Hello,

We supply parts to people who build their own long-range FPV quadcopters, and we need a bare frame for 7-inch (177.8 mm) propellers. We expect to sell 10,000 a year. Buyers fit their own motors, boards, cameras and battery, so the frame has to take the usual ones:

- Motors with four M3 holes on a 16 or 19 mm circle and a shaft clip underneath. Each pulls up to 20 N.
- A controller stack up to 22 mm tall and a video transmitter, each on a 30.5 mm square (M3) or a 20 mm square (M2).
- A flight camera 19 mm wide with M2 side screws. Its body reaches 8 mm from the screws up, down, forward and back. Tilt is 0 to 45 degrees.
- An action camera of 160 g on the standard two-finger foot with M5 bolt, tilted by hand.
- A video aerial on an SMA socket, bulkhead or two-hole flange type, pointing up and back, plus two receiver aerials.
- A battery of up to 800 g. Allow 45 N for it in a full-throttle climb.

The frame with its own screws must stay under 170 g. The propellers must not touch each other or the body. On flat ground it should stand with at least 5 mm under the belly and no motor screw touching.

Our customers crash. An upward knock of 100 N on one motor should not break the frame. When an arm does break, the pilot must be able to change it at the field without taking the electronics out. It flies outdoors and lands in wet grass.

We have a press shop, 3D printers, lathes, mills and CNC routers. Outside suppliers do casting, plating and anodising, extrusion, sheet metal, and plastic and rubber moulding, and we buy standard fasteners from stock.

Regards

**Design reasoning**

**What the propellers and crashes ask for**

The propellers set the plan. Rotor axes need more than 177.8 mm between them, and the discs must stay off a body about 40 mm wide. Each arm carries 20 N upward in flight and 100 N in a knock. The battery adds 45 N on the body. An 800 g pack loaded to 45 N means 56 m/s², so the action camera pulls with 0.16 × 56 = 9 N. The 170 g limit rules on material.

**Where the rotors and arms go**

| Choice | Option | Result |
|---|---|---|
| Rotor plan | Square, 184 mm | Discs reach within 3 mm of the centre line, across the body: out |
| | Square, 233 mm | Arms about 14 mm longer; deflection up by (124/110)³, about 1.4 times: out |
| | **184 mm fore and aft, 233 mm across** | 6 mm between discs, about 10 mm to the body in plan |
| Arms | One plate with the body | Blank about 213 × 279 mm; one broken arm scraps it all |
| | **Four separate arms** | Each about 162 × 24 mm, replaced singly |
| Arm location | Two screws in 3.2 mm holes | Propellers can touch (below) |
| | **Reamed holes and interlocking roots** | Arms locate themselves |
| Soft parts | Printed | 60,000 pieces a year; at an hour each, seven printers running nonstop |
| | **Moulded** | Three moulds |

The wheelbase is 297 mm. The arms stand at 60° to the centre line, so each pair meets ahead of or behind the middle. This leaves 44 mm between the two clamps for the controller stack.

**An arm that bends little and weighs little**

The clamp's edge crosses the arm 110 mm from the rotor axis, where the shank is 11.4 mm wide and 5 mm thick.

- Full throttle: 20 × 110 / (11.4 × 5²/6) = 46 MPa.
- Knock: five times that, 230 MPa. Carbon-epoxy sheet bears 600 MPa in bending.
- Deflection: 20 × 110³ / (3 × 50,000 × 119) = about 1.5 mm, or 1.6 mm as the shank narrows to 9.5 mm toward the motor.

An aluminium arm of equal stiffness would be about 4.5 mm thick and weigh some 21 g against 14 g. Four of them would take the estimated 159 g frame to about 187 g, over the limit.

**Keeping the propellers apart**

The root lies between the bottom plate and a clamp that spans both arms of a pair. Two M3 screws, 12.7 mm apart, hold each arm. The rotor is 119 mm away, so hole play is magnified about nine times. With ordinary 3.2 mm holes the arm could swing 0.4/12.7 × 119 = 3.7 mm. Two arms swinging together would close 6.5 mm, more than the 6 mm gap.

So the arm-screw holes in arms, bottom plate and clamps are reamed to 3.05 mm where the screw passes. The roots of a pair also interlock in a half lap: each has a tongue 3.5 mm wide and 2.4 mm thick in a pocket of the other. One arm is turned over for the opposite hand, so one piece serves all four places.

At 0.8 N m each screw pulls 0.8/(0.2 × 0.003) = 1.33 kN. With friction of 0.2 on two faces, the pair resists 2 × 1330 × 2 × 0.2 × 0.0063 = 6.7 N m of turning, or about 56 N sideways at the motor. Beyond that, screws and tongue take the load.

**A box for boards and battery**

Long standoffs of 25 mm at nose and tail, and short ones of 17 mm on the clamps, carry the top plate. A 22 mm stack has 3 mm to spare. Both bays have both board patterns. The rear top screws are countersunk so that the battery lies flat. A strap round the plate's 26 mm waist has to hold it; the strap isn't in the model yet. A bumper under nose and tail doubles the bottom plate at its ends.

**Cameras, aerials and feet**

Two side plates stand 19.3 mm apart. The camera body's corner swings at 8√2 = 11.3 mm. The camera screw sits 12.5 mm up and drops to 12.0 mm at the end of its slot, so the body turns freely.

The action camera's soft mount has three lugs and grips the bolt's nut. Its four screws also hold the front of the top plate. On soft TPU they could only be driven snug, so each passes through a flanged aluminium bush that stands on the top plate and takes the full 0.8 N m. The bush measures 2.8 mm under its flange and the mount 3 mm, so the mount is squeezed by 0.2 mm.

The antenna holder is a hollow wedge pushed over the rear standoffs. One way up it aims a bulkhead socket 54° above level; the other way up it aims a flange socket at 41°.

A soft guard grips each motor pad and serves as the foot. It reaches 11 mm below the arm. Bottom plate and bumper take 5.5 mm of that, leaving 5.5 mm under the belly. On a soft floor the motor's screws could only be driven snug, and a motor could work loose and fall. So the guard's floor is open under the screw heads: M3×8 screws clamp on the arm, and 8 − 5 = 3 mm enters the motor.

**How each piece is made at 10,000 frames a year**

| Piece | Per frame | Material | Process and what it asks |
|---|---|---|---|
| Bottom plate, clamps | 1, 2 | Carbon-epoxy twill, 3 mm | Routed; plate inside corners at least 0.8 mm for a 1.5 mm bit |
| Side plates, bumpers | 2, 2 | Same, 2.5 mm | Routed, with the same bit |
| Top plate | 1 | Same | Routed face down with two grooves, then turned over and countersunk |
| Arms | 4 | Same, 5 mm | Routed; lap cut in the same set-up as the screw holes |
| Standoffs, long and short | 4 + 4 | Aluminium 6061-T6, clear anodised | Turned, knurled, tapped at both ends |
| Mount bushes | 4 | Same | Turned |
| Motor guards | 4 | TPU, about 95 Shore A | Moulded; the soft ring strips off the tool |
| Camera mount | 1 | TPU | Moulded; two slides for bolt hole and nut |
| Antenna holder | 1 | TPU | Moulded with three slides; flange-socket holes drilled afterwards |

Bought: four M3 press nuts and twenty M3 screws, all stainless.

**Wires**

Motor wires run along the arms. The battery lead passes through a window about 28 mm long in the top plate. Carbon conducts, so a leaflet in the box tells builders to insulate every live joint. It also names M3×8 for the motors, as longer screws could reach the windings.

**Assembly, and changing an arm at the field**

1. Lay the arms on the bottom plate; in each pair, the one whose tongue lies below goes first.
2. Add the clamps with their press nuts, drive the eight arm screws from below and run on the short standoffs.
3. Fit bumpers and long standoffs, then the antenna holder and side plates.
4. Lower the top plate and drive its four rear screws, then fit the camera mount, press in its four bushes and drive its screws.
5. Push on the guards.

To change an arm, take off its motor and guard, remove its two arm screws and draw it out sideways. The tongues part in that direction, and the other arm's screws still hold the clamp.

**Check against the brief**

| Target | Verdict |
|---|---|
| Propellers clear | 6 mm nominal. With all play taken up, an estimated 4.8 mm remains, and 3.2 mm with the thinnest M3 threads: to be tested |
| 20 N per motor, 45 N battery | Arm met at 46 MPa. Plates estimated at up to 140 MPa at 2.5 mm, and so 97 MPa in bottom plate and clamps at 3 mm: to be tested |
| 100 N knock | Arm at 230 of 600 MPa. At 2.5 mm the plates would miss it if they scale alike, at 5 × 140 = 700 MPa, so bottom plate and clamps are 3 mm thick, for 700 × (2.5/3)² = 486 MPa, at some 5 g more. The top plate is still 2.5 mm: its share of the knock must be worked out before release, and the plate thickened if that passes 600 MPa. Plates and joint to be tested |
| Under 170 g | 159 g estimated: 65 cm³ of carbon-epoxy at 1.55 g/cm³ make 101 g, all else 58 g; to be weighed |
| Motor and board patterns | Met: 3.2 mm slots span the 16 and 19 mm circles, an 8 mm hole clears the shaft, and both bays have 30.5 mm (M3) and 20 mm (M2) squares |
| 22 mm stack | Met, 25 mm |
| Flight camera, 0 to 45° | Met for the stated body |
| Action camera, 160 g | Foot and bolt fit, with gaps of 3.3 mm at the bolt and a 5.2 mm hole; hold in flight to be tested |
| Aerials | Met; either socket can point up and back, and two prongs take the receiver aerials |
| 5 mm under the belly | 5.5 mm unloaded. 80 N of thrust at 56 m/s² means a craft of 1.4 kg, whose 14 N on four feet bends the arms about 0.3 mm and leaves 5.2 mm. The give of plates and feet is still to be worked out, and the guards made taller if it takes the rest. Motor screw heads, at most 3 mm high, end 11 − 3 = 8 mm above the ground |
| Arm change at the field | Met, from below |
| Outdoors, wet grass | Carbon, TPU and stainless screws and press nuts suit it, where zinc-plated nuts or blackened screws might rust; the aluminium standoffs and bushes rely on their anodising where they touch carbon: to be tested |

Weak spots: the motor screws clamp on the arm and don't hold the guard, so its own grip has to be tested. The small propeller gap is the price of short arms. With rotors 181 mm apart, 3.2 mm between discs could shrink to 0.4 mm. Blades that touch would bring the craft down, so front and rear rotors stand 3.2 − 0.4 = 2.8 mm further apart than that, on arms under 1 mm longer.

I won't release the frame until it has passed the tests named above.

design.py (build123d, millimetres) builds the pieces and their assembly, and ends with product, the parts list, where each made piece names the folder of its shop programs. Its other words: bodies: what moves as one, the first standing still; joins: how the copies of a body hold; order: each copy with the way it comes from, and how far; part_of: the larger machine; carries: the load of its use; yearly: how many are made in a year; spec: the ratings, loads, sizes and flows of such a product; tools: tool points with their payload.

FILE: design.py
"""X points to the nose, Y to the left. Outlines are lists of corners (x, y, radius); of a symmetric one, the left half is listed."""
import math

from build123d import *


# Sheet. Plates and arms are cut from CARBON, pressed to thickness within 0.05, with the outer fibres along each piece's X (an arm's shank).
# It bears 600 MPa in bending, at 50 GPa. Full throttle puts 46 MPa on an arm, bends it 1.6 mm and would put at most 140 on a plate of 2.5; 100 N on a pad, 230.
# On a plate of 2.5 that knock could put 700, so bottom plate and clamps are thicker, for 486
CARBON = "3K twill carbon-epoxy sheet, plies 0/90"
LAMINATE = "phenolic laminate"
PLATE_T = 2.5
BASE_T = 3  # bottom plate and arm clamps
ARM_T = 5
CORNER_R = 0.8  # smallest inside corner of a plate, for a 1.5 mm router bit

# Holes
M3, M3_CORE, M3_PITCH = 3, 2.5, 0.5
M3_CLEAR, M2_CLEAR = 3.2, 2.2
M3_CLOSE = 3.05  # reamed closer than ISO 273, since the arm screws also dowel the arms to bottom plate and clamps
SINK_D = 6.2  # 90 degree countersink for DIN 7991 M3
NUT_HOLE = 4.2  # for the knurled shank of an M3 press nut
LEAD_IN = 0.3
DRAFT = 0.6  # degrees, on the moulded pieces
MARK_DEPTH = 0.15  # ejector pin marks

# Layout
WHEELBASE = 297
MOTOR_X = 91.9
MOTOR_Y = math.sqrt((WHEELBASE / 2) ** 2 - MOTOR_X**2)
ARM_ANGLE = 60  # from the centre line
NUT_AT = (26.3, 18.5)  # outer screw of an arm
POST_AT = (35.6, 9.9)  # inner screw of an arm, under a short standoff
NOSE_AT = (69.4, 15.25)
TAIL_AT = (-86.3, 9.9)
BAYS_X = (0, -61)  # controller stack and video transmitter
STACK_M3, STACK_M2 = 30.5, 20  # standard square board patterns
CAMERA_GAP = 19.3  # micro FPV camera, 19 mm body

# Standoffs
LONG_POST = 25
SHORT_POST = LONG_POST - ARM_T - BASE_T
POST_D, WAIST_D = 6, 5
POST_COLLAR = 4  # knurled at each end
POST_KNURL_DEPTH, POST_KNURL_TEETH, POST_KNURL_ROWS = 0.1, 18, 4
POST_RAMP = 0.6
POST_THREAD = 8

# Motor guard; its floor is open under the heads of the motor's M3x8 screws, which clamp on the arm, so the guard holds by its own grip
BOSS_H = 9
GUARD_FLOOR = 2
RIM_H, RIM_T = 4.2, 2
GUARD_GRIP, RING_GRIP, RING_Z = 0.1, 0.3, 2.6  # the rim is tight on the pad, and a ring inside it bites deeper
GUARD_END = -17.6
RIM_RAMP = 5.5
LEDGE_R = 0.6
POCKET_W = 6  # for M3 screw heads
DISH_D, DISH_DEPTH = 8, 0.6
LAND_MARK_X, LAND_MARK_D = 7, 3.6
SHAFT_WELL_D, SHAFT_WELL_DEPTH = 7, 7.5  # room for the clip of the motor shaft
HEEL_WELL_X, HEEL_WELL_D, HEEL_WELL_DEPTH = -10, 4, 6.5  # cores out the heel
WELL_DRAFT = 5
BOSS_BASE = [(-15.8, 5.3, 0.5), (-12.6, 6, 2), (-8, 9, 2), (-2.2, 7.8, 2), (2.2, 7.8, 2), (8, 9.3, 2), (11, 8.6, 4), (19.3, 6.8, 25), (26.6, 0, 1)]
BOSS_LAND = [(-11.3, 1.3, 0.3), (-9.6, 2.7, 1), (-7, 3.6, 1), (-2, 4.4, 1), (2, 4.4, 1), (7, 3.6, 1), (8.6, 3.1, 1), (10.2, 2, 2), (11.2, 0, 0.6)]

# Heights above the floor, each of an underside
Z_ARM = BOSS_H + GUARD_FLOOR
Z_BOTTOM = Z_ARM - BASE_T
Z_BUMPER = Z_BOTTOM - PLATE_T
Z_CLAMP = Z_ARM + ARM_T
Z_SHORT_POST = Z_CLAMP + BASE_T
Z_TOP = Z_ARM + LONG_POST
Z_MOUNT = Z_TOP + PLATE_T

# Arm, about the motor's axis, X toward the tip
NECK_W, SHANK_W = 9.5, 11.4
SHANK_SKEW = 2.2  # at its root the shank leans toward the outer screw
PAD = [(-13.6, NECK_W / 2, 8), (-7.6, 10.7, 2.2), (-3.4, 9.5, 3), (-1.6, 7.7, 2.5), (1.6, 7.7, 2.5), (3.6, 9.6, 3), (8, 10.7, 2.2), (10.4, 8.9, 3), (19.3, 6.8, 28), (26.9, 0, 1.1)]
SHANK_END = -111.3
SHAFT_HOLE = 8
MOTOR_PATTERN = (16, 19)  # standard M3 motor bases, measured across opposite holes
TIP_WINDOW = [(9.3, 0, 1.1), (12.3, 3.4, 1.1), (19, 2, 1.5), (20.3, 0, 1.1)]

# Arm clamp, placed as the front one. The arm roots under it have the same edge
CLAMP_INNER = [(30, 0, 12), (29.2, 7, 8), (22.2, 15.8, 4), (22.2, 20.6, 3), (26.4, 23, 3), (29.8, 22.8, 2)]
CLAMP_END = [(31.6, 24.8, 0.8), (39.2, 19.2, 0.8)]
CLAMP_OUTER = [(37.9, 15.6, 2), (39.8, 12, 4), (39.8, 7.6, 4), (38, 4.4, 3), (38, 0, 0)]

# The two roots of a pair interlock: each has a tongue of half its thickness, which lies in a pocket of the other, turned-over arm.
# Propellers of 177.8 pass 6 mm apart; with all play of screws and tongues taken up toward each other 4.8, and 3.2 with the thinnest M3 threads
ROOT_GAP = 0.1
LAP_X, LAP_W, LAP_L, LAP_T = 34, 3.5, 5.5, 2.4
LAP_PLAY, LAP_END_PLAY, LAP_R = 0.05, 0.3, 1.1

# Bottom plate
NOSE_EDGE = [(67.3, 20, 3), (77.6, 19.6, 17), (85, 10, 2), (82.4, 6.7, 1.5), (83.4, 0, 20)]
BOTTOM_EDGE = [(-89.4, 0, 12), (-90, 4.4, 3), (-92.2, 7.5, 1.5), (-90.4, 12.8, 1.5), (-83.2, 14.2, 1), (-80.8, 18.2, 3), (-75.4, 18.4, 3), (-70, 12, 1.5),
               (-53.5, 12.8, 1.5), (-48, 18.1, 2), (-42, 18.2, 4), (-27.4, 25.2, 5), (-17, 18.6, 2), (-11.8, 18.6, 2), (-10, 16.8, 1.5), (10, 16.8, 1.5),
               (11.8, 18.6, 2), (17, 18.6, 2), (28.4, 24.7, 3), (40.3, 17.1, 2), (62.5, 15.8, 1.5), *NOSE_EDGE]
NOSE_WINDOW = [(67.9, 9.2, CORNER_R), (68.9, 1.2, CORNER_R), (78.4, 1.2, CORNER_R), (77.6, 5.5, 1.5)]
BOTTOM_WINDOWS = [
    NOSE_WINDOW,
    [(49.8, 10.7, CORNER_R), (55.3, 2, CORNER_R), (66.1, 2, CORNER_R), (62.3, 10.5, CORNER_R)],
    [(37, 3.1, CORNER_R), (50.4, 1.3, CORNER_R), (45, 9.7, CORNER_R)],
    [(-42.7, 1.2, CORNER_R), (-44.6, 5.9, CORNER_R), (-59.6, 7.1, CORNER_R), (-57.3, 1.3, CORNER_R)],
    [(-60.2, 1.4, CORNER_R), (-62.3, 6.9, CORNER_R), (-70.4, 6, CORNER_R), (-67.8, 1.5, CORNER_R)],
]
STACK_WINDOW = [(9, 5, 1), (11.3, 1.2, 1), (24.8, 3.6, 2), (20.8, 10.2, 2)]
CENTRE_WINDOW = [(-8.6, 0, 2), (-6, 3.1, 2.5), (6, 3.1, 2.5), (8.6, 0, 2)]
TAIL_WINDOW = [(-83.8, 0, 1.5), (-81, 4.8, 1.5), (-73, 5.6, 1.5), (-70.3, 0, 1.5)]
TIE_SLOT_Y, TIE_SLOT_L, TIE_SLOT_W = 5.9, 9.6, 2.4

# Bumpers
NOSE_BUMPER_EDGE = [(67, 0, 3), (61, 12.6, 4), (62.4, 16.2, 3), (67, 20.4, 3), (77.9, 20, 17), (85.5, 10, 2.4), (82.7, 6.6, 1.5), (83.7, 0, 20)]
TAIL_BUMPER_EDGE = [(-90, 0, 12), (-90.6, 4.6, 3), (-93, 7.5, 1.5), (-91, 13.4, 1.5), (-83.2, 14.9, 1.5), (-81.6, 6.4, 1.5), (-83.8, 3.4, 2), (-84.2, 0, 8)]

# Top plate
PRONG_TIP_X = 77.6
TOP_EDGE = [(-81.2, 0, 1.5), (-84.7, 5.8, 1.5), (-94.2, 7, 0.6), (-89.6, 13.2, 3), (-77.8, 15.4, 1.5), (-70.5, 10, 2), (-45.3, 12.7, 2), (-40.3, 16.3, 2),
            (-33, 15.9, 4), (-29.5, 13.1, 2), (-6.5, 13.1, 20), (-2.5, 13.6, 20), (3.5, 13.6, 20), (7.5, 13.1, 20), (28.2, 13.1, 2), (31.5, 15.8, 3), (38.6, 16.4, 3),
            (41, 15, 2), (61, 15.2, 2), (66.8, 20.4, 5), (75, 18.6, 7), (PRONG_TIP_X, 13, 4), (PRONG_TIP_X, 9, 0.8), (71.6, 6.8, 7), (68.8, 0, 9)]
TRUSS_X = 0.5  # the truss is symmetric about this cross bar
TRUSS_WINDOWS = [
    [(1.9, 1.6, CORNER_R), (11.8, 1.6, CORNER_R), (1.9, 10.2, CORNER_R)],
    [(6, 9.6, CORNER_R), (15.5, 1.4, CORNER_R), (24.8, 9.6, CORNER_R)],
    [(19.2, 1.6, CORNER_R), (37.2, 1.6, CORNER_R), (28.5, 9.7, CORNER_R)],
]
LEAD_WINDOW = [(-67.7, 0, 1.5), (-65, 4.1, 1.5), (-45, 6.3, 1.5), (-39, 0, 1.5)]
STRAP_WINDOW = [(40.8, 0, 6), (42.8, 7.4, 1.2), (45.8, 7.4, 1.2)]
CAMERA_WINDOW = [(56.6, 6.8, CORNER_R), (61.7, 1.6, 1.5), (66.2, 2.7, 1.5), (68.9, 7.4, CORNER_R), (58.6, 8.5, 1)]
GILL_AT, GILL_PITCH, GILL_COUNT = (47.8, 12), 6.3, 3
GILL_L, GILL_W, GILL_ANGLE = 3.8, 2, 60
AERIAL_X, AERIAL_D = -75.1, 7.5
AERIAL_SLOT_Y, AERIAL_SLOT_L, AERIAL_SLOT_W = 6.4, 2.9, 2

# Camera side plate: x as in the frame, y up from the bottom plate
SIDE_Y = (CAMERA_GAP + PLATE_T) / 2
SIDE_BACK = [(39.5, LONG_POST, 0.4), (44, 21, 3), (66, 19.3, 3), (70.3, 13, 8), (71, 0, 0.5)]  # a spar runs back under the top plate
TAB_X, TAB_L = 77, 7
TAB_H = 2.3
TAB_PLAY, TAB_END_PLAY = 0.1, 0.05  # the camera's screws draw both plates against the inner flanks of their slots
TOP_TAB_X, TOP_TAB_L, TOP_TAB_H, TOP_TAB_RAMP = 69, 6, 1, 1  # stands in a blind groove under the top plate
GROOVE_L, GROOVE_DEPTH = 10.5, 1.2
HORN_X = PRONG_TIP_X + TAB_PLAY  # a knock on the horn goes into the prong
SIDE_FRONT = [(83, 0, 0), (83, 1.6, 1), (78, 8.4, 1.5), (88.4, 15, 0.6), (86.4, 24, 13), (HORN_X, LONG_POST + 2.3, 0.4)]
RELIEF_D = 1.7  # frees the square inside corners
# M2 camera screw. Midway between the plates, a 19 mm body that reaches 8 each way from its screws swings clear of both
CAMERA_SLOT_AT, CAMERA_SLOT_L, CAMERA_SLOT_ANGLE = (75, LONG_POST / 2), 5, 20

# Action camera mount, for the standard two-finger foot and its M5 bolt
MOUNT_T, MOUNT_EDGE_R = 3, 0.8
MOUNT_EDGE = [(28.6, 0, 60), (29, 12, 4), (31.4, 16, 3), (39.4, 16.5, 1.5), (41, 15, 1.5), (60.6, 15.1, 2), (66.8, 20.7, 5), (75.4, 19.2, 7), (78.6, 13, 5), (78.2, 8.4, 1.2),
              (71.8, 6.8, 7), (68.6, 0, 8)]
LUG_X, LUG_H, LUG_R, LUG_FOOT = 52, 10, 7.5, 19.6
LUG_LEAN, LUG_FLARE_H = 5, 5.5  # the flanks lean out by degrees, and flare into the base from this height
LUG_MID_T, LUG_OUTER_T, LUG_GAP = 3.1, 4.2, 3.1  # at the root; the gaps are 3.3 at the bolt
LUG_EDGE_R = 0.5
LUGS_W = LUG_MID_T + 2 * (LUG_GAP + LUG_OUTER_T)
BOLT_HOLE = 5.2
BOLT_NUT_AF = 7.7  # grips an ISO 4035 M5 nut, 8 across flats and 2.7 high, so that it stays in with the bolt out
BOLT_NUT_DEPTH = 2.8
BUSH_D, BUSH_RIM_D, BUSH_RIM_T = 5.5, 8, 0.8  # four flanged bushes stand on the top plate, so that the screws clamp through metal
BUSH_GRIP, BUSH_SQUEEZE = 0.1, 0.2  # the soft mount is tight round the bush and under its flange
BUSH_L = MOUNT_T - BUSH_SQUEEZE
MOUNT_MARKS, MOUNT_MARK_D = [(38.3, 0), (65, 0), (32, 5.4), (32, -5.4), (74.6, 13.4), (74.6, -13.4)], 3

# Antenna holder, about the middle between the rear standoffs: a hollow wedge of bridge, roof and cheeks, open to the front.
# It goes on either way up, and each way the upper slope aims the video aerial up and back: with the prongs high, as drawn,
# a bulkhead SMA socket sits in the roof's keyhole; with the prongs low, a flange socket sits on the bridge
SLEEVE_H, SLEEVE_D = 24, 8.3
SLEEVE_GRIP = 0.3  # tight on the knurled collars
SLEEVE_BORE = POST_D - SLEEVE_GRIP
BRIDGE_W, CHEEK_T = 16.6, 2.7
BRIDGE_FRONT, BRIDGE_FOOT, BRIDGE_REACH = -1.2, -3.6, -14.2
BRIDGE_SLOPE, BRIDGE_T = 49, 2.3
BRIDGE_RISE = (BRIDGE_FOOT - BRIDGE_REACH) * math.tan(math.radians(BRIDGE_SLOPE))
BRIDGE_LIP = 2
ROOF_SLOPE, ROOF_L, ROOF_T = 36, 15, 2
KEYHOLE_IN = 1.5  # from the roof's edge to the socket's axis; the mouth snaps over the socket's 6.35 barrel
SMA_HOLE, SMA_SCREW_HOLE, SMA_SCREW_PITCH = 6.5, 2, 12.2  # two-hole flange SMA socket
PRONG_Y, PRONG_SPLAY, PRONG_W, PRONG_H = 8.8, 10, 4, 5.4
PRONG_START = 2
PRONG_EYE = [(20.4, -PRONG_H, 3), (25.4, -9.2, 6), (31.6, -7, 4.4), (31.6, 0, 2.6)]  # along the prong, and down from its top
PRONG_HOLES = [(-25.8, 3.9, 3.6), (-20.1, 2.7, 2.2)]  # x, depth below the top, diameter: for the aerial and its tie

# Bought screws and nuts. Every screw goes in with medium thread locker, at 0.8 N m
SOCKET_AF = 2
BUTTON_D, BUTTON_H, BUTTON_RIM, BUTTON_TOP = 5.7, 1.65, 0.25, 3
FLAT_HEAD_D, FLAT_HEAD_RIM = 6, 0.1
NUT_D, NUT_H = 6.3, 2
NUT_SHANK, KNURL_D, KNURL_ROOT_D, KNURL_TEETH = 2, 4.6, 4.1, 18  # the teeth cut their own grooves in the laminate
NUT_SCREW_L, POST_SCREW_L, BUMPER_SCREW_L, TOP_SCREW_L, MOUNT_SCREW_L = 12, 16, 10, 8, 12

ON_BASE = (Align.CENTER, Align.CENTER, Align.MIN)
SLOPE = math.tan(math.radians(DRAFT))


def flipped(corners, sx=1, sy=1):
    return [(sx * x, sy * y, r) for x, y, r in corners]


def whole(half):
    """Both sides of an outline that is symmetric about the X axis."""
    return half + [c for c in flipped(half, sy=-1)[::-1] if c[1]]


def outline(corners):
    """A polygon with rounded corners, as lines and tangent arcs."""
    if sum(a[0] * b[1] - a[1] * b[0] for a, b in zip(corners, corners[1:] + corners[:1])) < 0:
        corners = corners[::-1]
    points, edges, ends = [Vector(x, y) for x, y, _ in corners], [], []
    for before, at, after, (*_, radius) in zip(points[-1:] + points, points, points[1:] + points[:1], corners):
        back, on = (before - at).normalized(), (after - at).normalized()
        run = radius / math.tan(math.radians(back.get_angle(on)) / 2)
        ends.append((at + back * run, at + on * run))
        if radius:
            edges.append(Edge.make_tangent_arc(at + back * run, -back, at + on * run))
    edges += [Edge.make_line(a[1], b[0]) for a, b in zip(ends, ends[1:] + ends[:1])]
    face = Face(Wire(edges))
    return face if face.normal_at().Z > 0 else -face


def pair(at):
    return [(at[0], at[1]), (at[0], -at[1])]


def four(at):
    return pair(at) + pair((-at[0], at[1]))


def on_arm(x, y, *rest):
    """A place in the frame, as the front left arm sees it."""
    place = Vector(x - MOTOR_X, y - MOTOR_Y).rotate(Axis.Z, -ARM_ANGLE)
    return (place.X, place.Y, *rest)


def motor_slots(width):
    """Four radial slots that take both motor patterns."""
    near, far = (across / 2 for across in MOTOR_PATTERN)
    with BuildSketch() as sketch:
        with PolarLocations((near + far) / 2, 4, start_angle=45):
            SlotCenterToCenter(far - near, width)
    return sketch.sketch


def reliefs(*corners):
    """Round reliefs at square inside corners; each is (x, y, angle of the open side)."""
    with BuildSketch() as sketch:
        with Locations([Vector(x, y) + Vector(0.45 * RELIEF_D, 0).rotate(Axis.Z, angle) for x, y, angle in corners]):
            Circle(RELIEF_D / 2)
    return sketch.sketch


def across_lap(half):
    """Both sides of an outline that is symmetric about the tongue, as the arm sees it; each corner is (x from the tongue's middle, y, radius)."""
    return [on_arm(LAP_X + x, y, r) for x, y, r in half + flipped(half, sx=-1)[::-1]]


def lap_pocket():
    """What is taken off the upper half of a root: the top of its own tongue, and a pocket with a flared mouth for the other arm's."""
    flank, butt, flare, end = (LAP_W + LAP_PLAY) / 2, ROOT_GAP / 2, 2 * LAP_R + LAP_END_PLAY, LAP_L + LAP_END_PLAY
    mouth = [(flank, butt), (flank + flare, butt), (flank + flare, butt - flare), (flank, butt - flare)]
    return outline(across_lap([(x, y, LAP_R) for x, y in [(flank, end), *mouth, (flank, -end)]]))


def make_arm():
    left, right = ((SHANK_END, SHANK_SKEW + side * SHANK_W / 2, 3) for side in (1, -1))
    outer = [on_arm(*corner) for corner in [*CLAMP_OUTER[:-1], (CLAMP_OUTER[-1][0], ROOT_GAP / 2, 0.5)]]
    inner = [on_arm(*corner) for corner in [(CLAMP_INNER[0][0], ROOT_GAP / 2, 0.5), *CLAMP_INNER[1:-1]]]
    tongue = across_lap([(LAP_W / 2, ROOT_GAP / 2, LAP_R), (LAP_W / 2, -LAP_L, LAP_R)])
    with BuildPart() as arm:
        with BuildSketch():
            add(outline([left, *whole(PAD), right, *outer, *tongue, *inner]))
            add(outline(whole(TIP_WINDOW)), mode=Mode.SUBTRACT)
            add(motor_slots(M3_CLEAR), mode=Mode.SUBTRACT)
            Circle(SHAFT_HOLE / 2, mode=Mode.SUBTRACT)
        extrude(amount=ARM_T)
        with BuildSketch(Plane.XY.offset(LAP_T)):
            add(lap_pocket())
        extrude(amount=ARM_T, mode=Mode.SUBTRACT)
        with Locations(on_arm(*NUT_AT), on_arm(*POST_AT)):
            Hole(M3_CLOSE / 2)
    return arm.part


def make_arm_clamp():
    with BuildPart() as clamp:
        with BuildSketch():
            add(outline(whole(CLAMP_INNER + CLAMP_END + CLAMP_OUTER[:-1])))
        extrude(amount=BASE_T)
        with Locations(pair(POST_AT)):
            Hole(M3_CLOSE / 2)
        with Locations([(x, y, BASE_T) for x, y in pair(NUT_AT)]):
            CounterSinkHole(NUT_HOLE / 2, NUT_HOLE / 2 + LEAD_IN, counter_sink_angle=90)
    return clamp.part


def make_bottom_plate():
    slot_l, slot_w = TAB_L + TAB_END_PLAY, PLATE_T + TAB_PLAY
    with BuildPart() as plate:
        with BuildSketch():
            add(outline(whole(BOTTOM_EDGE)))
            paired = [*BOTTOM_WINDOWS, STACK_WINDOW, flipped(STACK_WINDOW, sx=-1)]
            add([outline(flipped(window, sy=side)) for window in paired for side in (1, -1)], mode=Mode.SUBTRACT)
            add([outline(whole(window)) for window in (CENTRE_WINDOW, TAIL_WINDOW)], mode=Mode.SUBTRACT)
            with Locations(pair((0, TIE_SLOT_Y))):
                SlotOverall(TIE_SLOT_L, TIE_SLOT_W, mode=Mode.SUBTRACT)
            with Locations(pair((TAB_X, SIDE_Y))):  # slots for the side plates, with T-bone corners
                Rectangle(slot_l, slot_w, mode=Mode.SUBTRACT)
                with GridLocations(slot_l - RELIEF_D, slot_w, 2, 2):
                    Circle(RELIEF_D / 2, mode=Mode.SUBTRACT)
        extrude(amount=BASE_T)
        with Locations(four(NUT_AT) + four(POST_AT)):
            Hole(M3_CLOSE / 2)
        with Locations(pair(NOSE_AT) + pair(TAIL_AT)):
            Hole(M3_CLEAR / 2)
        with Locations([(x, 0) for x in BAYS_X]):
            with GridLocations(STACK_M3, STACK_M3, 2, 2):
                Hole(M3_CLEAR / 2)
            with GridLocations(STACK_M2, STACK_M2, 2, 2):
                Hole(M2_CLEAR / 2)
    return plate.part


def tab_grooves():
    """Two blind grooves that hold the side plates' upper tabs sideways."""
    with BuildSketch() as sketch:
        with Locations(pair((TOP_TAB_X, SIDE_Y))):
            RectangleRounded(GROOVE_L, PLATE_T + TAB_PLAY, CORNER_R)
    return sketch.sketch


def make_top_plate():
    with BuildPart() as plate:
        with BuildSketch():
            add(outline(whole(TOP_EDGE)))
            with Locations((TRUSS_X, 0)):
                add([outline(flipped(window, end, side)) for window in TRUSS_WINDOWS for end in (1, -1) for side in (1, -1)], mode=Mode.SUBTRACT)
            for side in (1, -1):
                add(outline(flipped(CAMERA_WINDOW, sy=side)), mode=Mode.SUBTRACT)
                with Locations([(GILL_AT[0] + k * GILL_PITCH, side * GILL_AT[1]) for k in range(GILL_COUNT)]):
                    SlotOverall(GILL_L, GILL_W, rotation=side * GILL_ANGLE, mode=Mode.SUBTRACT)
            add([outline(whole(window)) for window in (LEAD_WINDOW, STRAP_WINDOW)], mode=Mode.SUBTRACT)
            with Locations((AERIAL_X, 0)):
                Circle(AERIAL_D / 2, mode=Mode.SUBTRACT)
                with Locations(pair((0, AERIAL_SLOT_Y))):
                    SlotOverall(AERIAL_SLOT_L, AERIAL_SLOT_W, mode=Mode.SUBTRACT)
        extrude(amount=PLATE_T)
        extrude(tab_grooves(), amount=GROOVE_DEPTH, mode=Mode.SUBTRACT)
        with Locations(pair(POST_AT) + pair(NOSE_AT)):  # plain, under the camera mount's bushes
            Hole(M3_CLEAR / 2)
        with Locations([(x, y, PLATE_T) for x, y in four(POST_AT)[2:] + pair(TAIL_AT)]):
            CounterSinkHole(M3_CLEAR / 2, SINK_D / 2, counter_sink_angle=90)
    return plate.part


def bumper(edge, screws, windows=()):
    """A doubler, countersunk side up; it is turned over to go under the bottom plate."""
    with BuildPart() as doubler:
        with BuildSketch():
            add(outline(whole(edge)))
            for window in windows:
                add(outline(window), mode=Mode.SUBTRACT)
        extrude(amount=PLATE_T)
        with Locations([(x, y, PLATE_T) for x, y in pair(screws)]):
            CounterSinkHole(M3_CLEAR / 2, SINK_D / 2, counter_sink_angle=90)
    return doubler.part


def make_nose_bumper():
    return bumper(NOSE_BUMPER_EDGE, NOSE_AT, [NOSE_WINDOW, flipped(NOSE_WINDOW, sy=-1)])


def make_tail_bumper():
    return bumper(TAIL_BUMPER_EDGE, TAIL_AT)


def make_side_plate():
    back, front = TAB_X - TAB_L / 2, TAB_X + TAB_L / 2
    tab = [(back, 0, 0), (back, -TAB_H, 0.5), (front, -TAB_H, 0.5), (front, 0, 0)]
    ramp = [(TOP_TAB_L / 2 + TOP_TAB_RAMP, LONG_POST, CORNER_R), (TOP_TAB_L / 2, LONG_POST + TOP_TAB_H, 0.5)]
    top_tab = [(TOP_TAB_X + x, y, r) for x, y, r in ramp + flipped(ramp, sx=-1)[::-1]]
    with BuildPart() as plate:
        with BuildSketch():
            add(outline([*SIDE_BACK, *tab, *SIDE_FRONT, (HORN_X, LONG_POST, 0), *top_tab]))
            add(reliefs((back, 0, 225), (front, 0, 315), (HORN_X, LONG_POST, 135)), mode=Mode.SUBTRACT)
            with Locations(CAMERA_SLOT_AT):
                SlotOverall(CAMERA_SLOT_L, M2_CLEAR, rotation=CAMERA_SLOT_ANGLE, mode=Mode.SUBTRACT)
        extrude(amount=PLATE_T)
    return plate.part


def star(radii, teeth):
    """The corners of a ring of teeth, at the two radii in turn."""
    return [Vector(radii[k % 2], 0).rotate(Axis.Z, 180 * k / teeth) for k in range(2 * teeth)]


def diamond_knurl():
    """What the knurl presses out of a collar: rows of teeth with flat crests, each half a pitch on from the last."""
    radii, height = (POST_D / 2 - POST_KNURL_DEPTH, POST_D / 2 + POST_KNURL_DEPTH / 2), POST_COLLAR - 3 * LEAD_IN
    with BuildPart() as teeth:
        for row in range(POST_KNURL_ROWS + 1):
            with BuildSketch(Plane.XY.offset(row * height / POST_KNURL_ROWS)):
                Polygon(*star(radii[::(-1) ** row], POST_KNURL_TEETH), align=None)
        loft(ruled=True)
    with BuildPart() as valleys:
        Cylinder(POST_D, height, align=ON_BASE)
        add(teeth.part, mode=Mode.SUBTRACT)
    return valleys.part


def standoff(length):
    """Waisted, with a knurled collar and an M3 thread at each end."""
    with BuildPart() as post:
        with BuildSketch(Plane.XZ):
            end = [(M3_CORE / 2, POST_THREAD), (M3 / 2, POST_THREAD), (M3 / 2, LEAD_IN), (M3 / 2 + LEAD_IN, 0), (POST_D / 2 - LEAD_IN, 0),
                   (POST_D / 2, LEAD_IN), (POST_D / 2, POST_COLLAR), (WAIST_D / 2, POST_COLLAR + POST_RAMP)]
            Polygon(*end, *[(r, length - z) for r, z in end[::-1]], align=None)
        revolve(axis=Axis.Z)
        with Locations((0, 0, 2 * LEAD_IN), (0, 0, length - POST_COLLAR + LEAD_IN)):
            add(diamond_knurl(), mode=Mode.SUBTRACT)
    return post.part


def make_long_standoff():
    return standoff(LONG_POST)


def make_short_standoff():
    return standoff(SHORT_POST)


def pad_edge(grow, end):
    """The motor pad's outline, grown all round and cut off square on the shank."""
    with BuildSketch() as sketch:
        add(outline(whole([(2 * GUARD_END, NECK_W / 2, 0), *PAD])))
        offset(amount=grow)
        split(bisect_by=Plane.YZ.offset(end))
    return sketch.sketch


def guard_tray():
    """The guard's tray before the pad's pocket is sunk; z = 0 is the underside of the arm."""
    with BuildPart() as tray:
        with BuildSketch(Plane.XY.offset(RIM_H)):
            add(pad_edge(RIM_T, GUARD_END))
        extrude(amount=-(RIM_H + GUARD_FLOOR), taper=DRAFT)
    return tray.part


def guard_wells():
    """Two wells in the boss, under the arm."""
    with BuildPart() as wells:
        for x, d, depth in ((0, SHAFT_WELL_D, SHAFT_WELL_DEPTH), (HEEL_WELL_X, HEEL_WELL_D, HEEL_WELL_DEPTH)):
            with BuildSketch():
                with Locations((x, 0)):
                    Circle(d / 2)
            extrude(amount=-depth, taper=WELL_DRAFT)
    return wells.part


def make_motor_guard():
    with BuildPart() as guard:
        add(guard_tray())
        fillet([edge for edge in guard.edges().group_by(Axis.Z)[0] if edge.center().X > GUARD_END + LEAD_IN], LEDGE_R)
        with BuildSketch(Plane.XY.offset(-GUARD_FLOOR)):
            add(outline(whole(BOSS_BASE)))
        with BuildSketch(Plane.XY.offset(-Z_ARM)):
            add(outline(whole(BOSS_LAND)))
        loft(ruled=True)
        # Pocket for the pad; the ring has a ramp below and a lead-in above, and the rim runs out toward the shank
        extrude(pad_edge(-RING_GRIP, GUARD_END - 1), amount=RIM_H, mode=Mode.SUBTRACT)
        extrude(pad_edge(-GUARD_GRIP, GUARD_END - 1), amount=RING_Z, mode=Mode.SUBTRACT)
        for z, grow, rise in ((RING_Z, -GUARD_GRIP, RING_GRIP), (RIM_H, LEAD_IN, -(LEAD_IN + RING_GRIP + GUARD_GRIP))):
            with BuildSketch(Plane.XY.offset(z)):
                add(pad_edge(grow, GUARD_END - 1))
            extrude(amount=rise, taper=45, mode=Mode.SUBTRACT)
        with BuildSketch(Plane.XZ):
            with BuildLine():
                RadiusArc((GUARD_END, 1), (GUARD_END + RIM_RAMP, RIM_H), 1.5 * RIM_RAMP)
                Polyline((GUARD_END + RIM_RAMP, RIM_H), (GUARD_END - 1, RIM_H), (GUARD_END - 1, 1), (GUARD_END, 1))
            make_face()
        extrude(amount=SHANK_W + RIM_T, both=True, mode=Mode.SUBTRACT)
        # Screw pockets, open up to the arm, and window
        with BuildSketch():
            add(motor_slots(POCKET_W))
        extrude(amount=-Z_ARM, taper=-DRAFT, mode=Mode.SUBTRACT)
        extrude(outline(whole(TIP_WINDOW)), amount=-Z_ARM, taper=-DRAFT, mode=Mode.SUBTRACT)
        add(guard_wells(), mode=Mode.SUBTRACT)
        # Dish and ejector marks in the land
        dish_r = (DISH_D**2 / 4 + DISH_DEPTH**2) / (2 * DISH_DEPTH)
        with Locations(Location((0, 0, DISH_DEPTH - dish_r - Z_ARM), (90, 0, 0))):
            Sphere(dish_r, mode=Mode.SUBTRACT)
        with Locations((LAND_MARK_X, 0, -Z_ARM), (-LAND_MARK_X, 0, -Z_ARM)):
            Cylinder(LAND_MARK_D / 2, MARK_DEPTH, align=ON_BASE, mode=Mode.SUBTRACT)
    return guard.part


def nut_pocket(depth):
    """The hexagon that grips the bolt's nut, in the left lug; it widens into a lead-in at its mouth."""
    flats = [(-BOLT_NUT_DEPTH, 0), (-2 * LEAD_IN, 0), (LEAD_IN, 2 * LEAD_IN), (depth, 2 * LEAD_IN + depth * SLOPE)]
    with BuildPart() as pocket:
        for out, wider in flats:
            with BuildSketch(Plane.XZ.offset(-LUGS_W / 2 - out)):
                with Locations((LUG_X, MOUNT_T + LUG_H)):
                    RegularPolygon(BOLT_NUT_AF / 2 + wider, 6, major_radius=False)
        loft(ruled=True)
    return pocket.part


def make_camera_mount():
    top, bolt = LUG_H + LUG_R, (LUG_X, MOUNT_T + LUG_H)
    down = Vector(0, -1).rotate(Axis.Z, LUG_LEAN)
    shoulder = Vector(bolt) + Vector(LUG_R, 0).rotate(Axis.Z, LUG_LEAN)
    waist, foot = shoulder + down * ((MOUNT_T + LUG_FLARE_H - shoulder.Y) / down.Y), (LUG_X + LUG_FOOT / 2, MOUNT_T)
    with BuildPart() as mount:
        with BuildSketch(Plane.XZ):
            with BuildLine():
                TangentArc(shoulder, (LUG_X, MOUNT_T + top), tangent=-down)
                Line(shoulder, waist)
                TangentArc(waist, foot, tangent=down)
                Polyline(foot, (LUG_X, MOUNT_T), (LUG_X, MOUNT_T + top))
            make_face()
            mirror(about=Plane.YZ.offset(LUG_X))
        extrude(amount=LUGS_W / 2, both=True)
        with BuildSketch(Plane.YZ):
            for y, thick in ((0, LUG_MID_T), ((LUGS_W - LUG_OUTER_T) / 2, LUG_OUTER_T), ((LUG_OUTER_T - LUGS_W) / 2, LUG_OUTER_T)):
                with Locations((y, MOUNT_T)):
                    Trapezoid(thick, top + 1, 90 - DRAFT, align=(Align.CENTER, Align.MIN))
        extrude(amount=LUG_X + LUG_FOOT, mode=Mode.INTERSECT)
        cheeks = mount.faces().filter_by(lambda face: abs(face.normal_at().Y) > 0.9)
        fillet([edge for edge in cheeks.edges() if edge.center().Z > MOUNT_T + 1], LUG_EDGE_R)
        with BuildSketch():
            add(outline(whole(MOUNT_EDGE)))
        extrude(amount=MOUNT_T, taper=2 * DRAFT)
        fillet(mount.faces().filter_by(Plane.XY).sort_by(Axis.Z)[-1].outer_wire().edges(), MOUNT_EDGE_R)
        with BuildSketch(Plane.XZ):
            with Locations(bolt):
                Circle(BOLT_HOLE / 2)
        extrude(amount=LUGS_W, both=True, mode=Mode.SUBTRACT)
        add(nut_pocket(BOLT_NUT_DEPTH), mode=Mode.SUBTRACT)
        with Locations([(x, y, MOUNT_T - MARK_DEPTH) for x, y in MOUNT_MARKS]):
            Cylinder(MOUNT_MARK_D / 2, MARK_DEPTH, align=ON_BASE, mode=Mode.SUBTRACT)
        with Locations(pair(POST_AT) + pair(NOSE_AT)):
            Hole((BUSH_D - BUSH_GRIP) / 2)
    return mount.part


def make_mount_bush():
    """z = 0 stands on the top plate."""
    top = BUSH_L + BUSH_RIM_T
    with BuildPart() as bush:
        with BuildSketch(Plane.XZ):
            Polygon((M3_CLEAR / 2, 0), (BUSH_D / 2 - LEAD_IN, 0), (BUSH_D / 2, LEAD_IN), (BUSH_D / 2, BUSH_L), (BUSH_RIM_D / 2, BUSH_L),
                    (BUSH_RIM_D / 2, top), (M3_CLEAR / 2, top), align=None)
        revolve(axis=Axis.Z)
    return bush.part


def prong_plane(side):
    """Upright through the middle of a prong: x runs out along it, y up from its top."""
    along = Vector(-1, 0, 0).rotate(Axis.Z, -side * PRONG_SPLAY)
    return Plane((0, side * PRONG_Y, SLEEVE_H), x_dir=along, z_dir=along.cross(Vector(0, 0, 1)))


def sma_plane():
    """The middle of the bridge's underside: x up the slope, z out of the holder."""
    up = Vector(-1, 0, 0).rotate(Axis.Y, BRIDGE_SLOPE)
    return Plane(((BRIDGE_FOOT + BRIDGE_REACH) / 2, 0, BRIDGE_RISE / 2), x_dir=up, z_dir=Vector(0, 0, -1).rotate(Axis.Y, BRIDGE_SLOPE))


def roof_plane():
    """The middle of the roof's free edge: x down the slope, z out of the holder."""
    down = Vector(-1, 0, 0).rotate(Axis.Y, -ROOF_SLOPE)
    return Plane(Vector(BRIDGE_REACH, 0, BRIDGE_RISE + BRIDGE_LIP) - down * ROOF_L, x_dir=down, z_dir=Vector(0, 0, 1).rotate(Axis.Y, -ROOF_SLOPE))


def keyhole():
    with BuildPart() as hole:
        with BuildSketch(roof_plane()):
            with Locations((KEYHOLE_IN, 0)):
                Circle(SMA_HOLE / 2)
        extrude(amount=-ROOF_T)
    return hole.part


def sma_holes():
    with BuildSketch(sma_plane()) as sketch:
        Circle(SMA_HOLE / 2)
        with GridLocations(SMA_SCREW_PITCH, 0, 2, 1):
            Circle(SMA_SCREW_HOLE / 2)
    return sketch.sketch


def prong_holes():
    with BuildSketch(Plane.XZ) as sketch:
        for x, below_top, d in PRONG_HOLES:
            with Locations((x, SLEEVE_H - below_top)):
                Circle(d / 2)
    return sketch.sketch


def prong(side):
    plane, depth = prong_plane(side), 2 * PRONG_H
    with BuildPart() as finger:
        with BuildSketch(plane):
            add(outline([(PRONG_START, 0, 0), (PRONG_START, -PRONG_H, 0), *PRONG_EYE]))
        extrude(amount=PRONG_W / 2, both=True)
        with BuildSketch(Plane(plane.origin, x_dir=plane.z_dir, z_dir=plane.x_dir)):
            Trapezoid(PRONG_W, depth, 90 - DRAFT, align=(Align.CENTER, Align.MIN))
        extrude(amount=2 * SLEEVE_H, mode=Mode.INTERSECT)
        extrude(prong_holes(), amount=SLEEVE_H, both=True, mode=Mode.SUBTRACT)
    return finger.part


def bridge_block(profile, width):
    """A side profile drawn across the holder; width is at the top, and it narrows downward for draft."""
    with BuildPart() as block:
        with BuildSketch(Plane.XZ):
            Polygon(*profile, align=None)
        extrude(amount=width / 2, both=True)
        with BuildSketch(Plane.YZ):
            Trapezoid(width - 2 * SLEEVE_H * SLOPE, SLEEVE_H, 90 + DRAFT, align=(Align.CENTER, Align.MIN))
        extrude(amount=SLEEVE_H, both=True, mode=Mode.INTERSECT)
    return block.part


def wedge_hollow():
    """The room between bridge, roof and cheeks, drafted toward the front."""
    bridge, roof = sma_plane(), roof_plane()
    floor, eave = bridge.origin - bridge.z_dir * BRIDGE_T, roof.origin - roof.z_dir * ROOF_T
    corner = floor + bridge.x_dir * ((eave - floor).dot(roof.z_dir) / bridge.x_dir.dot(roof.z_dir))
    sill = floor + bridge.x_dir * ((BRIDGE_FRONT - floor.X) / bridge.x_dir.X)
    with BuildPart() as hollow:
        with BuildSketch(Plane.XZ):
            Polygon((BRIDGE_FRONT, 0), (0, 0), (0, eave.Z), *[(at.X, at.Z) for at in (eave, corner, sill)], align=None)
        extrude(amount=BRIDGE_W / 2, both=True)
        with BuildSketch():
            Trapezoid(BRIDGE_W - 2 * CHEEK_T, -BRIDGE_REACH, 90 - DRAFT, rotation=90, align=(Align.CENTER, Align.MIN))
        extrude(amount=SLEEVE_H, mode=Mode.INTERSECT)
    return hollow.part


def make_antenna_holder():
    eave = roof_plane().origin
    shoulder = eave.Z + eave.X / math.tan(math.radians(ROOF_SLOPE))
    wedge = [(BRIDGE_FOOT, 0), (0, 0), (0, shoulder), (eave.X, eave.Z), (BRIDGE_REACH, BRIDGE_RISE + BRIDGE_LIP), (BRIDGE_REACH, BRIDGE_RISE)]
    with BuildPart() as holder:
        add(bridge_block(wedge, BRIDGE_W))
        add([wedge_hollow(), keyhole()], mode=Mode.SUBTRACT)
        extrude(sma_holes(), amount=-BRIDGE_T, mode=Mode.SUBTRACT)
        add([prong(1), prong(-1)])
        with Locations(pair((0, TAIL_AT[1]))):
            Cone(SLEEVE_D / 2 - SLEEVE_H * SLOPE, SLEEVE_D / 2, SLEEVE_H, align=ON_BASE)
            add(sleeve_bore(), mode=Mode.SUBTRACT)
    return holder.part


def sleeve_bore():
    """Drafted from both mouths, each with a lead-in."""
    mouth = [(0, 0), (SLEEVE_BORE / 2 + LEAD_IN, 0), (SLEEVE_BORE / 2, LEAD_IN)]
    with BuildPart() as bore:
        with BuildSketch(Plane.XZ):
            Polygon(*mouth, (SLEEVE_BORE / 2 - SLEEVE_H / 2 * SLOPE, SLEEVE_H / 2), *[(r, SLEEVE_H - z) for r, z in mouth[::-1]], align=None)
        revolve(axis=Axis.Z)
    return bore.part


def button_screw(length):
    """ISO 7380 M3."""
    with BuildPart() as screw:
        with BuildSketch(Plane.XZ):
            with BuildLine():
                Polyline((BUTTON_TOP / 2, BUTTON_H), (0, BUTTON_H), (0, -length), (M3 / 2 - LEAD_IN, -length), (M3 / 2, LEAD_IN - length), (M3 / 2, 0),
                         (BUTTON_D / 2, 0), (BUTTON_D / 2, BUTTON_RIM))
                RadiusArc((BUTTON_TOP / 2, BUTTON_H), (BUTTON_D / 2, BUTTON_RIM), BUTTON_D / 2)
            make_face()
        revolve(axis=Axis.Z)
        with BuildSketch(Plane.XY.offset(BUTTON_H)):
            RegularPolygon(SOCKET_AF / 2, 6, major_radius=False)
        extrude(amount=-0.7 * BUTTON_H, mode=Mode.SUBTRACT)
    return screw.part


def flat_screw(length):
    """DIN 7991 M3; z = 0 is the top of its head."""
    head = FLAT_HEAD_RIM + (FLAT_HEAD_D - M3) / 2
    with BuildPart() as screw:
        with BuildSketch(Plane.XZ):
            Polygon((0, 0), (0, -length), (M3 / 2 - LEAD_IN, -length), (M3 / 2, LEAD_IN - length), (M3 / 2, -head), (FLAT_HEAD_D / 2, -FLAT_HEAD_RIM),
                    (FLAT_HEAD_D / 2, 0), align=None)
        revolve(axis=Axis.Z)
        with BuildSketch():
            RegularPolygon(SOCKET_AF / 2, 6, major_radius=False)
        extrude(amount=-0.75 * head, mode=Mode.SUBTRACT)
    return screw.part


def make_nut_screw():
    return button_screw(NUT_SCREW_L)


def make_standoff_screw():
    return button_screw(POST_SCREW_L)


def make_mount_screw():
    return button_screw(MOUNT_SCREW_L)


def make_bumper_screw():
    return flat_screw(BUMPER_SCREW_L)


def make_top_screw():
    return flat_screw(TOP_SCREW_L)


def make_press_nut():
    with BuildPart() as nut:
        Cylinder(NUT_D / 2, NUT_H, align=ON_BASE)
        chamfer(nut.edges().sort_by(Axis.Z)[-1], LEAD_IN)
        with BuildSketch():
            Polygon(*star((KNURL_ROOT_D / 2, KNURL_D / 2), KNURL_TEETH), align=None)
        extrude(amount=-NUT_SHANK)
        with Locations((0, 0, NUT_H)):
            CounterSinkHole(M3 / 2, M3 / 2 + LEAD_IN, counter_sink_angle=90)
    return nut.part

# Rotor seats: front left, front right, rear left, rear right
SEATS = [(MOTOR_X, MOTOR_Y, ARM_ANGLE), (MOTOR_X, -MOTOR_Y, -ARM_ANGLE), (-MOTOR_X, MOTOR_Y, 180 - ARM_ANGLE), (-MOTOR_X, -MOTOR_Y, ARM_ANGLE - 180)]
OVER = (180, 0, 0)

if __name__ == "__main__":
    arm, clamp, guard, side_plate = make_arm(), make_arm_clamp(), make_motor_guard(), make_side_plate()
    long_post, short_post, nut, bush = make_long_standoff(), make_short_standoff(), make_press_nut(), make_mount_bush()
    nut_screw, post_screw, mount_screw, bumper_screw, top_screw = make_nut_screw(), make_standoff_screw(), make_mount_screw(), make_bumper_screw(), make_top_screw()
    seats = [Location((x, y, Z_ARM), (0, 0, angle)) for x, y, angle in SEATS]
    turned_over = Location((0, 0, ARM_T), OVER)
    ends = pair(NOSE_AT) + pair(TAIL_AT)
    assembly = Compound(children=[
        Location((0, 0, Z_BOTTOM)) * make_bottom_plate(),  # Bottom plate-1
        seats[0] * arm,  # Arm-1
        seats[1] * turned_over * arm,  # Arm-2
        seats[2] * turned_over * arm,  # Arm-3
        seats[3] * arm,  # Arm-4
        *[Location((0, 0, Z_CLAMP), (0, 0, angle)) * clamp for angle in (0, 180)],  # Arm clamp
        *[Location((x, y, Z_SHORT_POST)) * nut for x, y in four(NUT_AT)],  # Press nut
        *[Location((x, y, Z_BOTTOM), OVER) * nut_screw for x, y in four(NUT_AT)],  # Nut screw
        *[Location((x, y, Z_BOTTOM), OVER) * post_screw for x, y in four(POST_AT)],  # Standoff screw
        *[Location((x, y, Z_SHORT_POST)) * short_post for x, y in four(POST_AT)],  # Short standoff
        *[Location((x, y, Z_ARM)) * long_post for x, y in ends],  # Long standoff
        Location((0, 0, Z_BOTTOM), OVER) * make_nose_bumper(),  # Nose bumper-1
        Location((0, 0, Z_BOTTOM), OVER) * make_tail_bumper(),  # Tail bumper-1
        *[Location((x, y, Z_BUMPER), OVER) * bumper_screw for x, y in ends],  # Bumper screw
        *[Location((0, y + PLATE_T / 2, Z_ARM), (90, 0, 0)) * side_plate for y in (SIDE_Y, -SIDE_Y)],  # Side plate
        Location((TAIL_AT[0], 0, Z_ARM)) * make_antenna_holder(),  # Antenna holder-1
        Location((0, 0, Z_TOP)) * make_top_plate(),  # Top plate-1
        *[Location((x, y, Z_MOUNT)) * top_screw for x, y in four(POST_AT)[2:] + pair(TAIL_AT)],  # Top screw
        Location((0, 0, Z_MOUNT)) * make_camera_mount(),  # Camera mount-1
        *[Location((x, y, Z_MOUNT)) * bush for x, y in pair(POST_AT) + pair(NOSE_AT)],  # Mount bush
        *[Location((x, y, Z_MOUNT + BUSH_L + BUSH_RIM_T)) * mount_screw for x, y in pair(POST_AT) + pair(NOSE_AT)],  # Mount screw
        *[seat * guard for seat in seats],  # Motor guard
    ])


def copies(name, *numbers):
    return [f"{name}-{n}" for n in numbers or (1, 2, 3, 4)]


def carbon(folder):
    return {"folder": folder, "material": LAMINATE, "stock": CARBON, "finish": "#38393b plastic"}  # carbon laminate with a matt twill face


def soft(folder):
    return {"folder": folder, "material": "TPU", "finish": "#72dcec plastic"}  # about 95 Shore A


def post(folder, length):
    return {"folder": folder, "material": "aluminium 6061-T6", "finish": "silver anodised aluminium",
            "threads": [{"male": False, "d": M3, "pitch": M3_PITCH, "from": [0, 0, a], "to": [0, 0, b]} for a, b in ((0, POST_THREAD), (length, length - POST_THREAD))]}


def countersunk(length):
    return {"bought": f"DIN 7991 countersunk socket screw M3x{length}", "material": "stainless steel 304", "finish": "stainless steel",
            "threads": [{"male": True, "d": M3, "pitch": M3_PITCH, "from": [0, 0, -FLAT_HEAD_RIM - (FLAT_HEAD_D - M3) / 2], "to": [0, 0, -length]}]}


UP, DOWN = [0, 0, 1], [0, 0, -1]
THRUST_N = 20  # a 2806.5 motor with a 7-inch propeller at full throttle
BATTERY_N, ACTION_CAMERA_KG = 45, 0.16

# The frame is sold without motors, propellers, boards, camera and battery, so it has no joints, drives or cables.
product = {
    "name": "Mark4 7-inch FPV quadcopter frame",
    "yearly": 10000,
    "part_of": "FPV quadcopter",
    "pieces": {
        "Bottom plate": carbon("bottom_plate"),
        "Top plate": carbon("top_plate"),
        "Arm": carbon("arm"),
        "Arm clamp": carbon("arm_clamp"),
        "Side plate": carbon("side_plate"),
        "Nose bumper": carbon("nose_bumper"),
        "Tail bumper": carbon("tail_bumper"),
        "Long standoff": post("long_standoff", LONG_POST),
        "Short standoff": post("short_standoff", SHORT_POST),
        "Mount bush": {"folder": "mount_bush", "material": "aluminium 6061-T6", "finish": "silver anodised aluminium"},
        "Motor guard": soft("motor_guard"),
        "Camera mount": soft("camera_mount"),
        "Antenna holder": soft("antenna_holder"),
        "Press nut": {"bought": f"knurled press nut M3 for laminate, flange {NUT_D} x {NUT_H}", "material": "stainless steel 304", "finish": "stainless steel",
                      "threads": [{"male": False, "d": M3, "pitch": M3_PITCH, "from": [0, 0, NUT_H], "to": [0, 0, -NUT_SHANK]}]},
        "Nut screw": {"bought": f"ISO7380 M3x{NUT_SCREW_L}", "finish": "stainless steel"},
        "Standoff screw": {"bought": f"ISO7380 M3x{POST_SCREW_L}", "finish": "stainless steel"},
        "Mount screw": {"bought": f"ISO7380 M3x{MOUNT_SCREW_L}", "finish": "stainless steel"},
        "Bumper screw": countersunk(BUMPER_SCREW_L),
        "Top screw": countersunk(TOP_SCREW_L),
    },
    "bodies": {"frame": ["Bottom plate-1"]},
    "joins": [  # screws hold the rest; their thread locker is not listed
        *[[f"Press nut-{n}", f"Arm clamp-{(n + 1) // 2}", "press"] for n in (1, 2, 3, 4)],
        *[[guard, arm, "press"] for guard, arm in zip(copies("Motor guard"), copies("Arm"))],
        *[["Antenna holder-1", standoff_copy, "press"] for standoff_copy in copies("Long standoff", 3, 4)],
        *[[bush_copy, "Camera mount-1", "press"] for bush_copy in copies("Mount bush")],
    ],
    "order": [
        {"put": ["Bottom plate-1"]},
        *[{"put": [arm], "from": UP, "travel": 20} for arm in copies("Arm", 1, 2, 4, 3)],  # of each pair, first the arm whose tongue lies below
        *[step for n in (1, 2) for step in (
            {"group": f"clamp {n}", "steps": [{"put": [f"Arm clamp-{n}"]}, {"put": copies("Press nut", 2 * n - 1, 2 * n), "from": UP, "travel": 10}]},
            {"put": [f"@clamp {n}"], "from": UP, "travel": 20})],
        {"put": copies("Nut screw"), "from": DOWN, "travel": 20},
        {"put": copies("Standoff screw"), "from": DOWN, "travel": 25},
        {"put": copies("Short standoff"), "from": UP, "travel": 20},
        {"put": ["Nose bumper-1", "Tail bumper-1"], "from": DOWN, "travel": 15},
        {"put": copies("Bumper screw"), "from": DOWN, "travel": 20},
        {"put": copies("Long standoff"), "from": UP, "travel": 30},
        {"put": ["Antenna holder-1"], "from": UP, "travel": 35},
        {"put": copies("Side plate", 1, 2), "from": UP, "travel": 35},
        {"put": ["Top plate-1"], "from": UP, "travel": 20},
        {"put": copies("Top screw"), "from": UP, "travel": 15},
        {"put": ["Camera mount-1"], "from": UP, "travel": 15},
        {"put": copies("Mount bush"), "from": UP, "travel": 35},
        {"put": copies("Mount screw"), "from": UP, "travel": 35},
        {"put": copies("Motor guard"), "from": DOWN, "travel": 15},
    ],
    "tools": [{"on": "Camera mount-1", "at": [LUG_X, 0, Z_MOUNT + MOUNT_T + LUG_H], "payload_kg": ACTION_CAMERA_KG}],
    "carries": [{"on": ["Top plate-1"], "newtons": BATTERY_N}],
    "spec": {
        "grams": 159,
        "mates": [["Bottom plate-1", f"holes {STACK_M3}"], ["Bottom plate-1", f"holes {STACK_M2}"]],
        "loads": [{"on": arm, "newtons": THRUST_N, "way": UP, "at": [x, y, Z_CLAMP]} for arm, (x, y, _) in zip(copies("Arm"), SEATS)],
    },
}
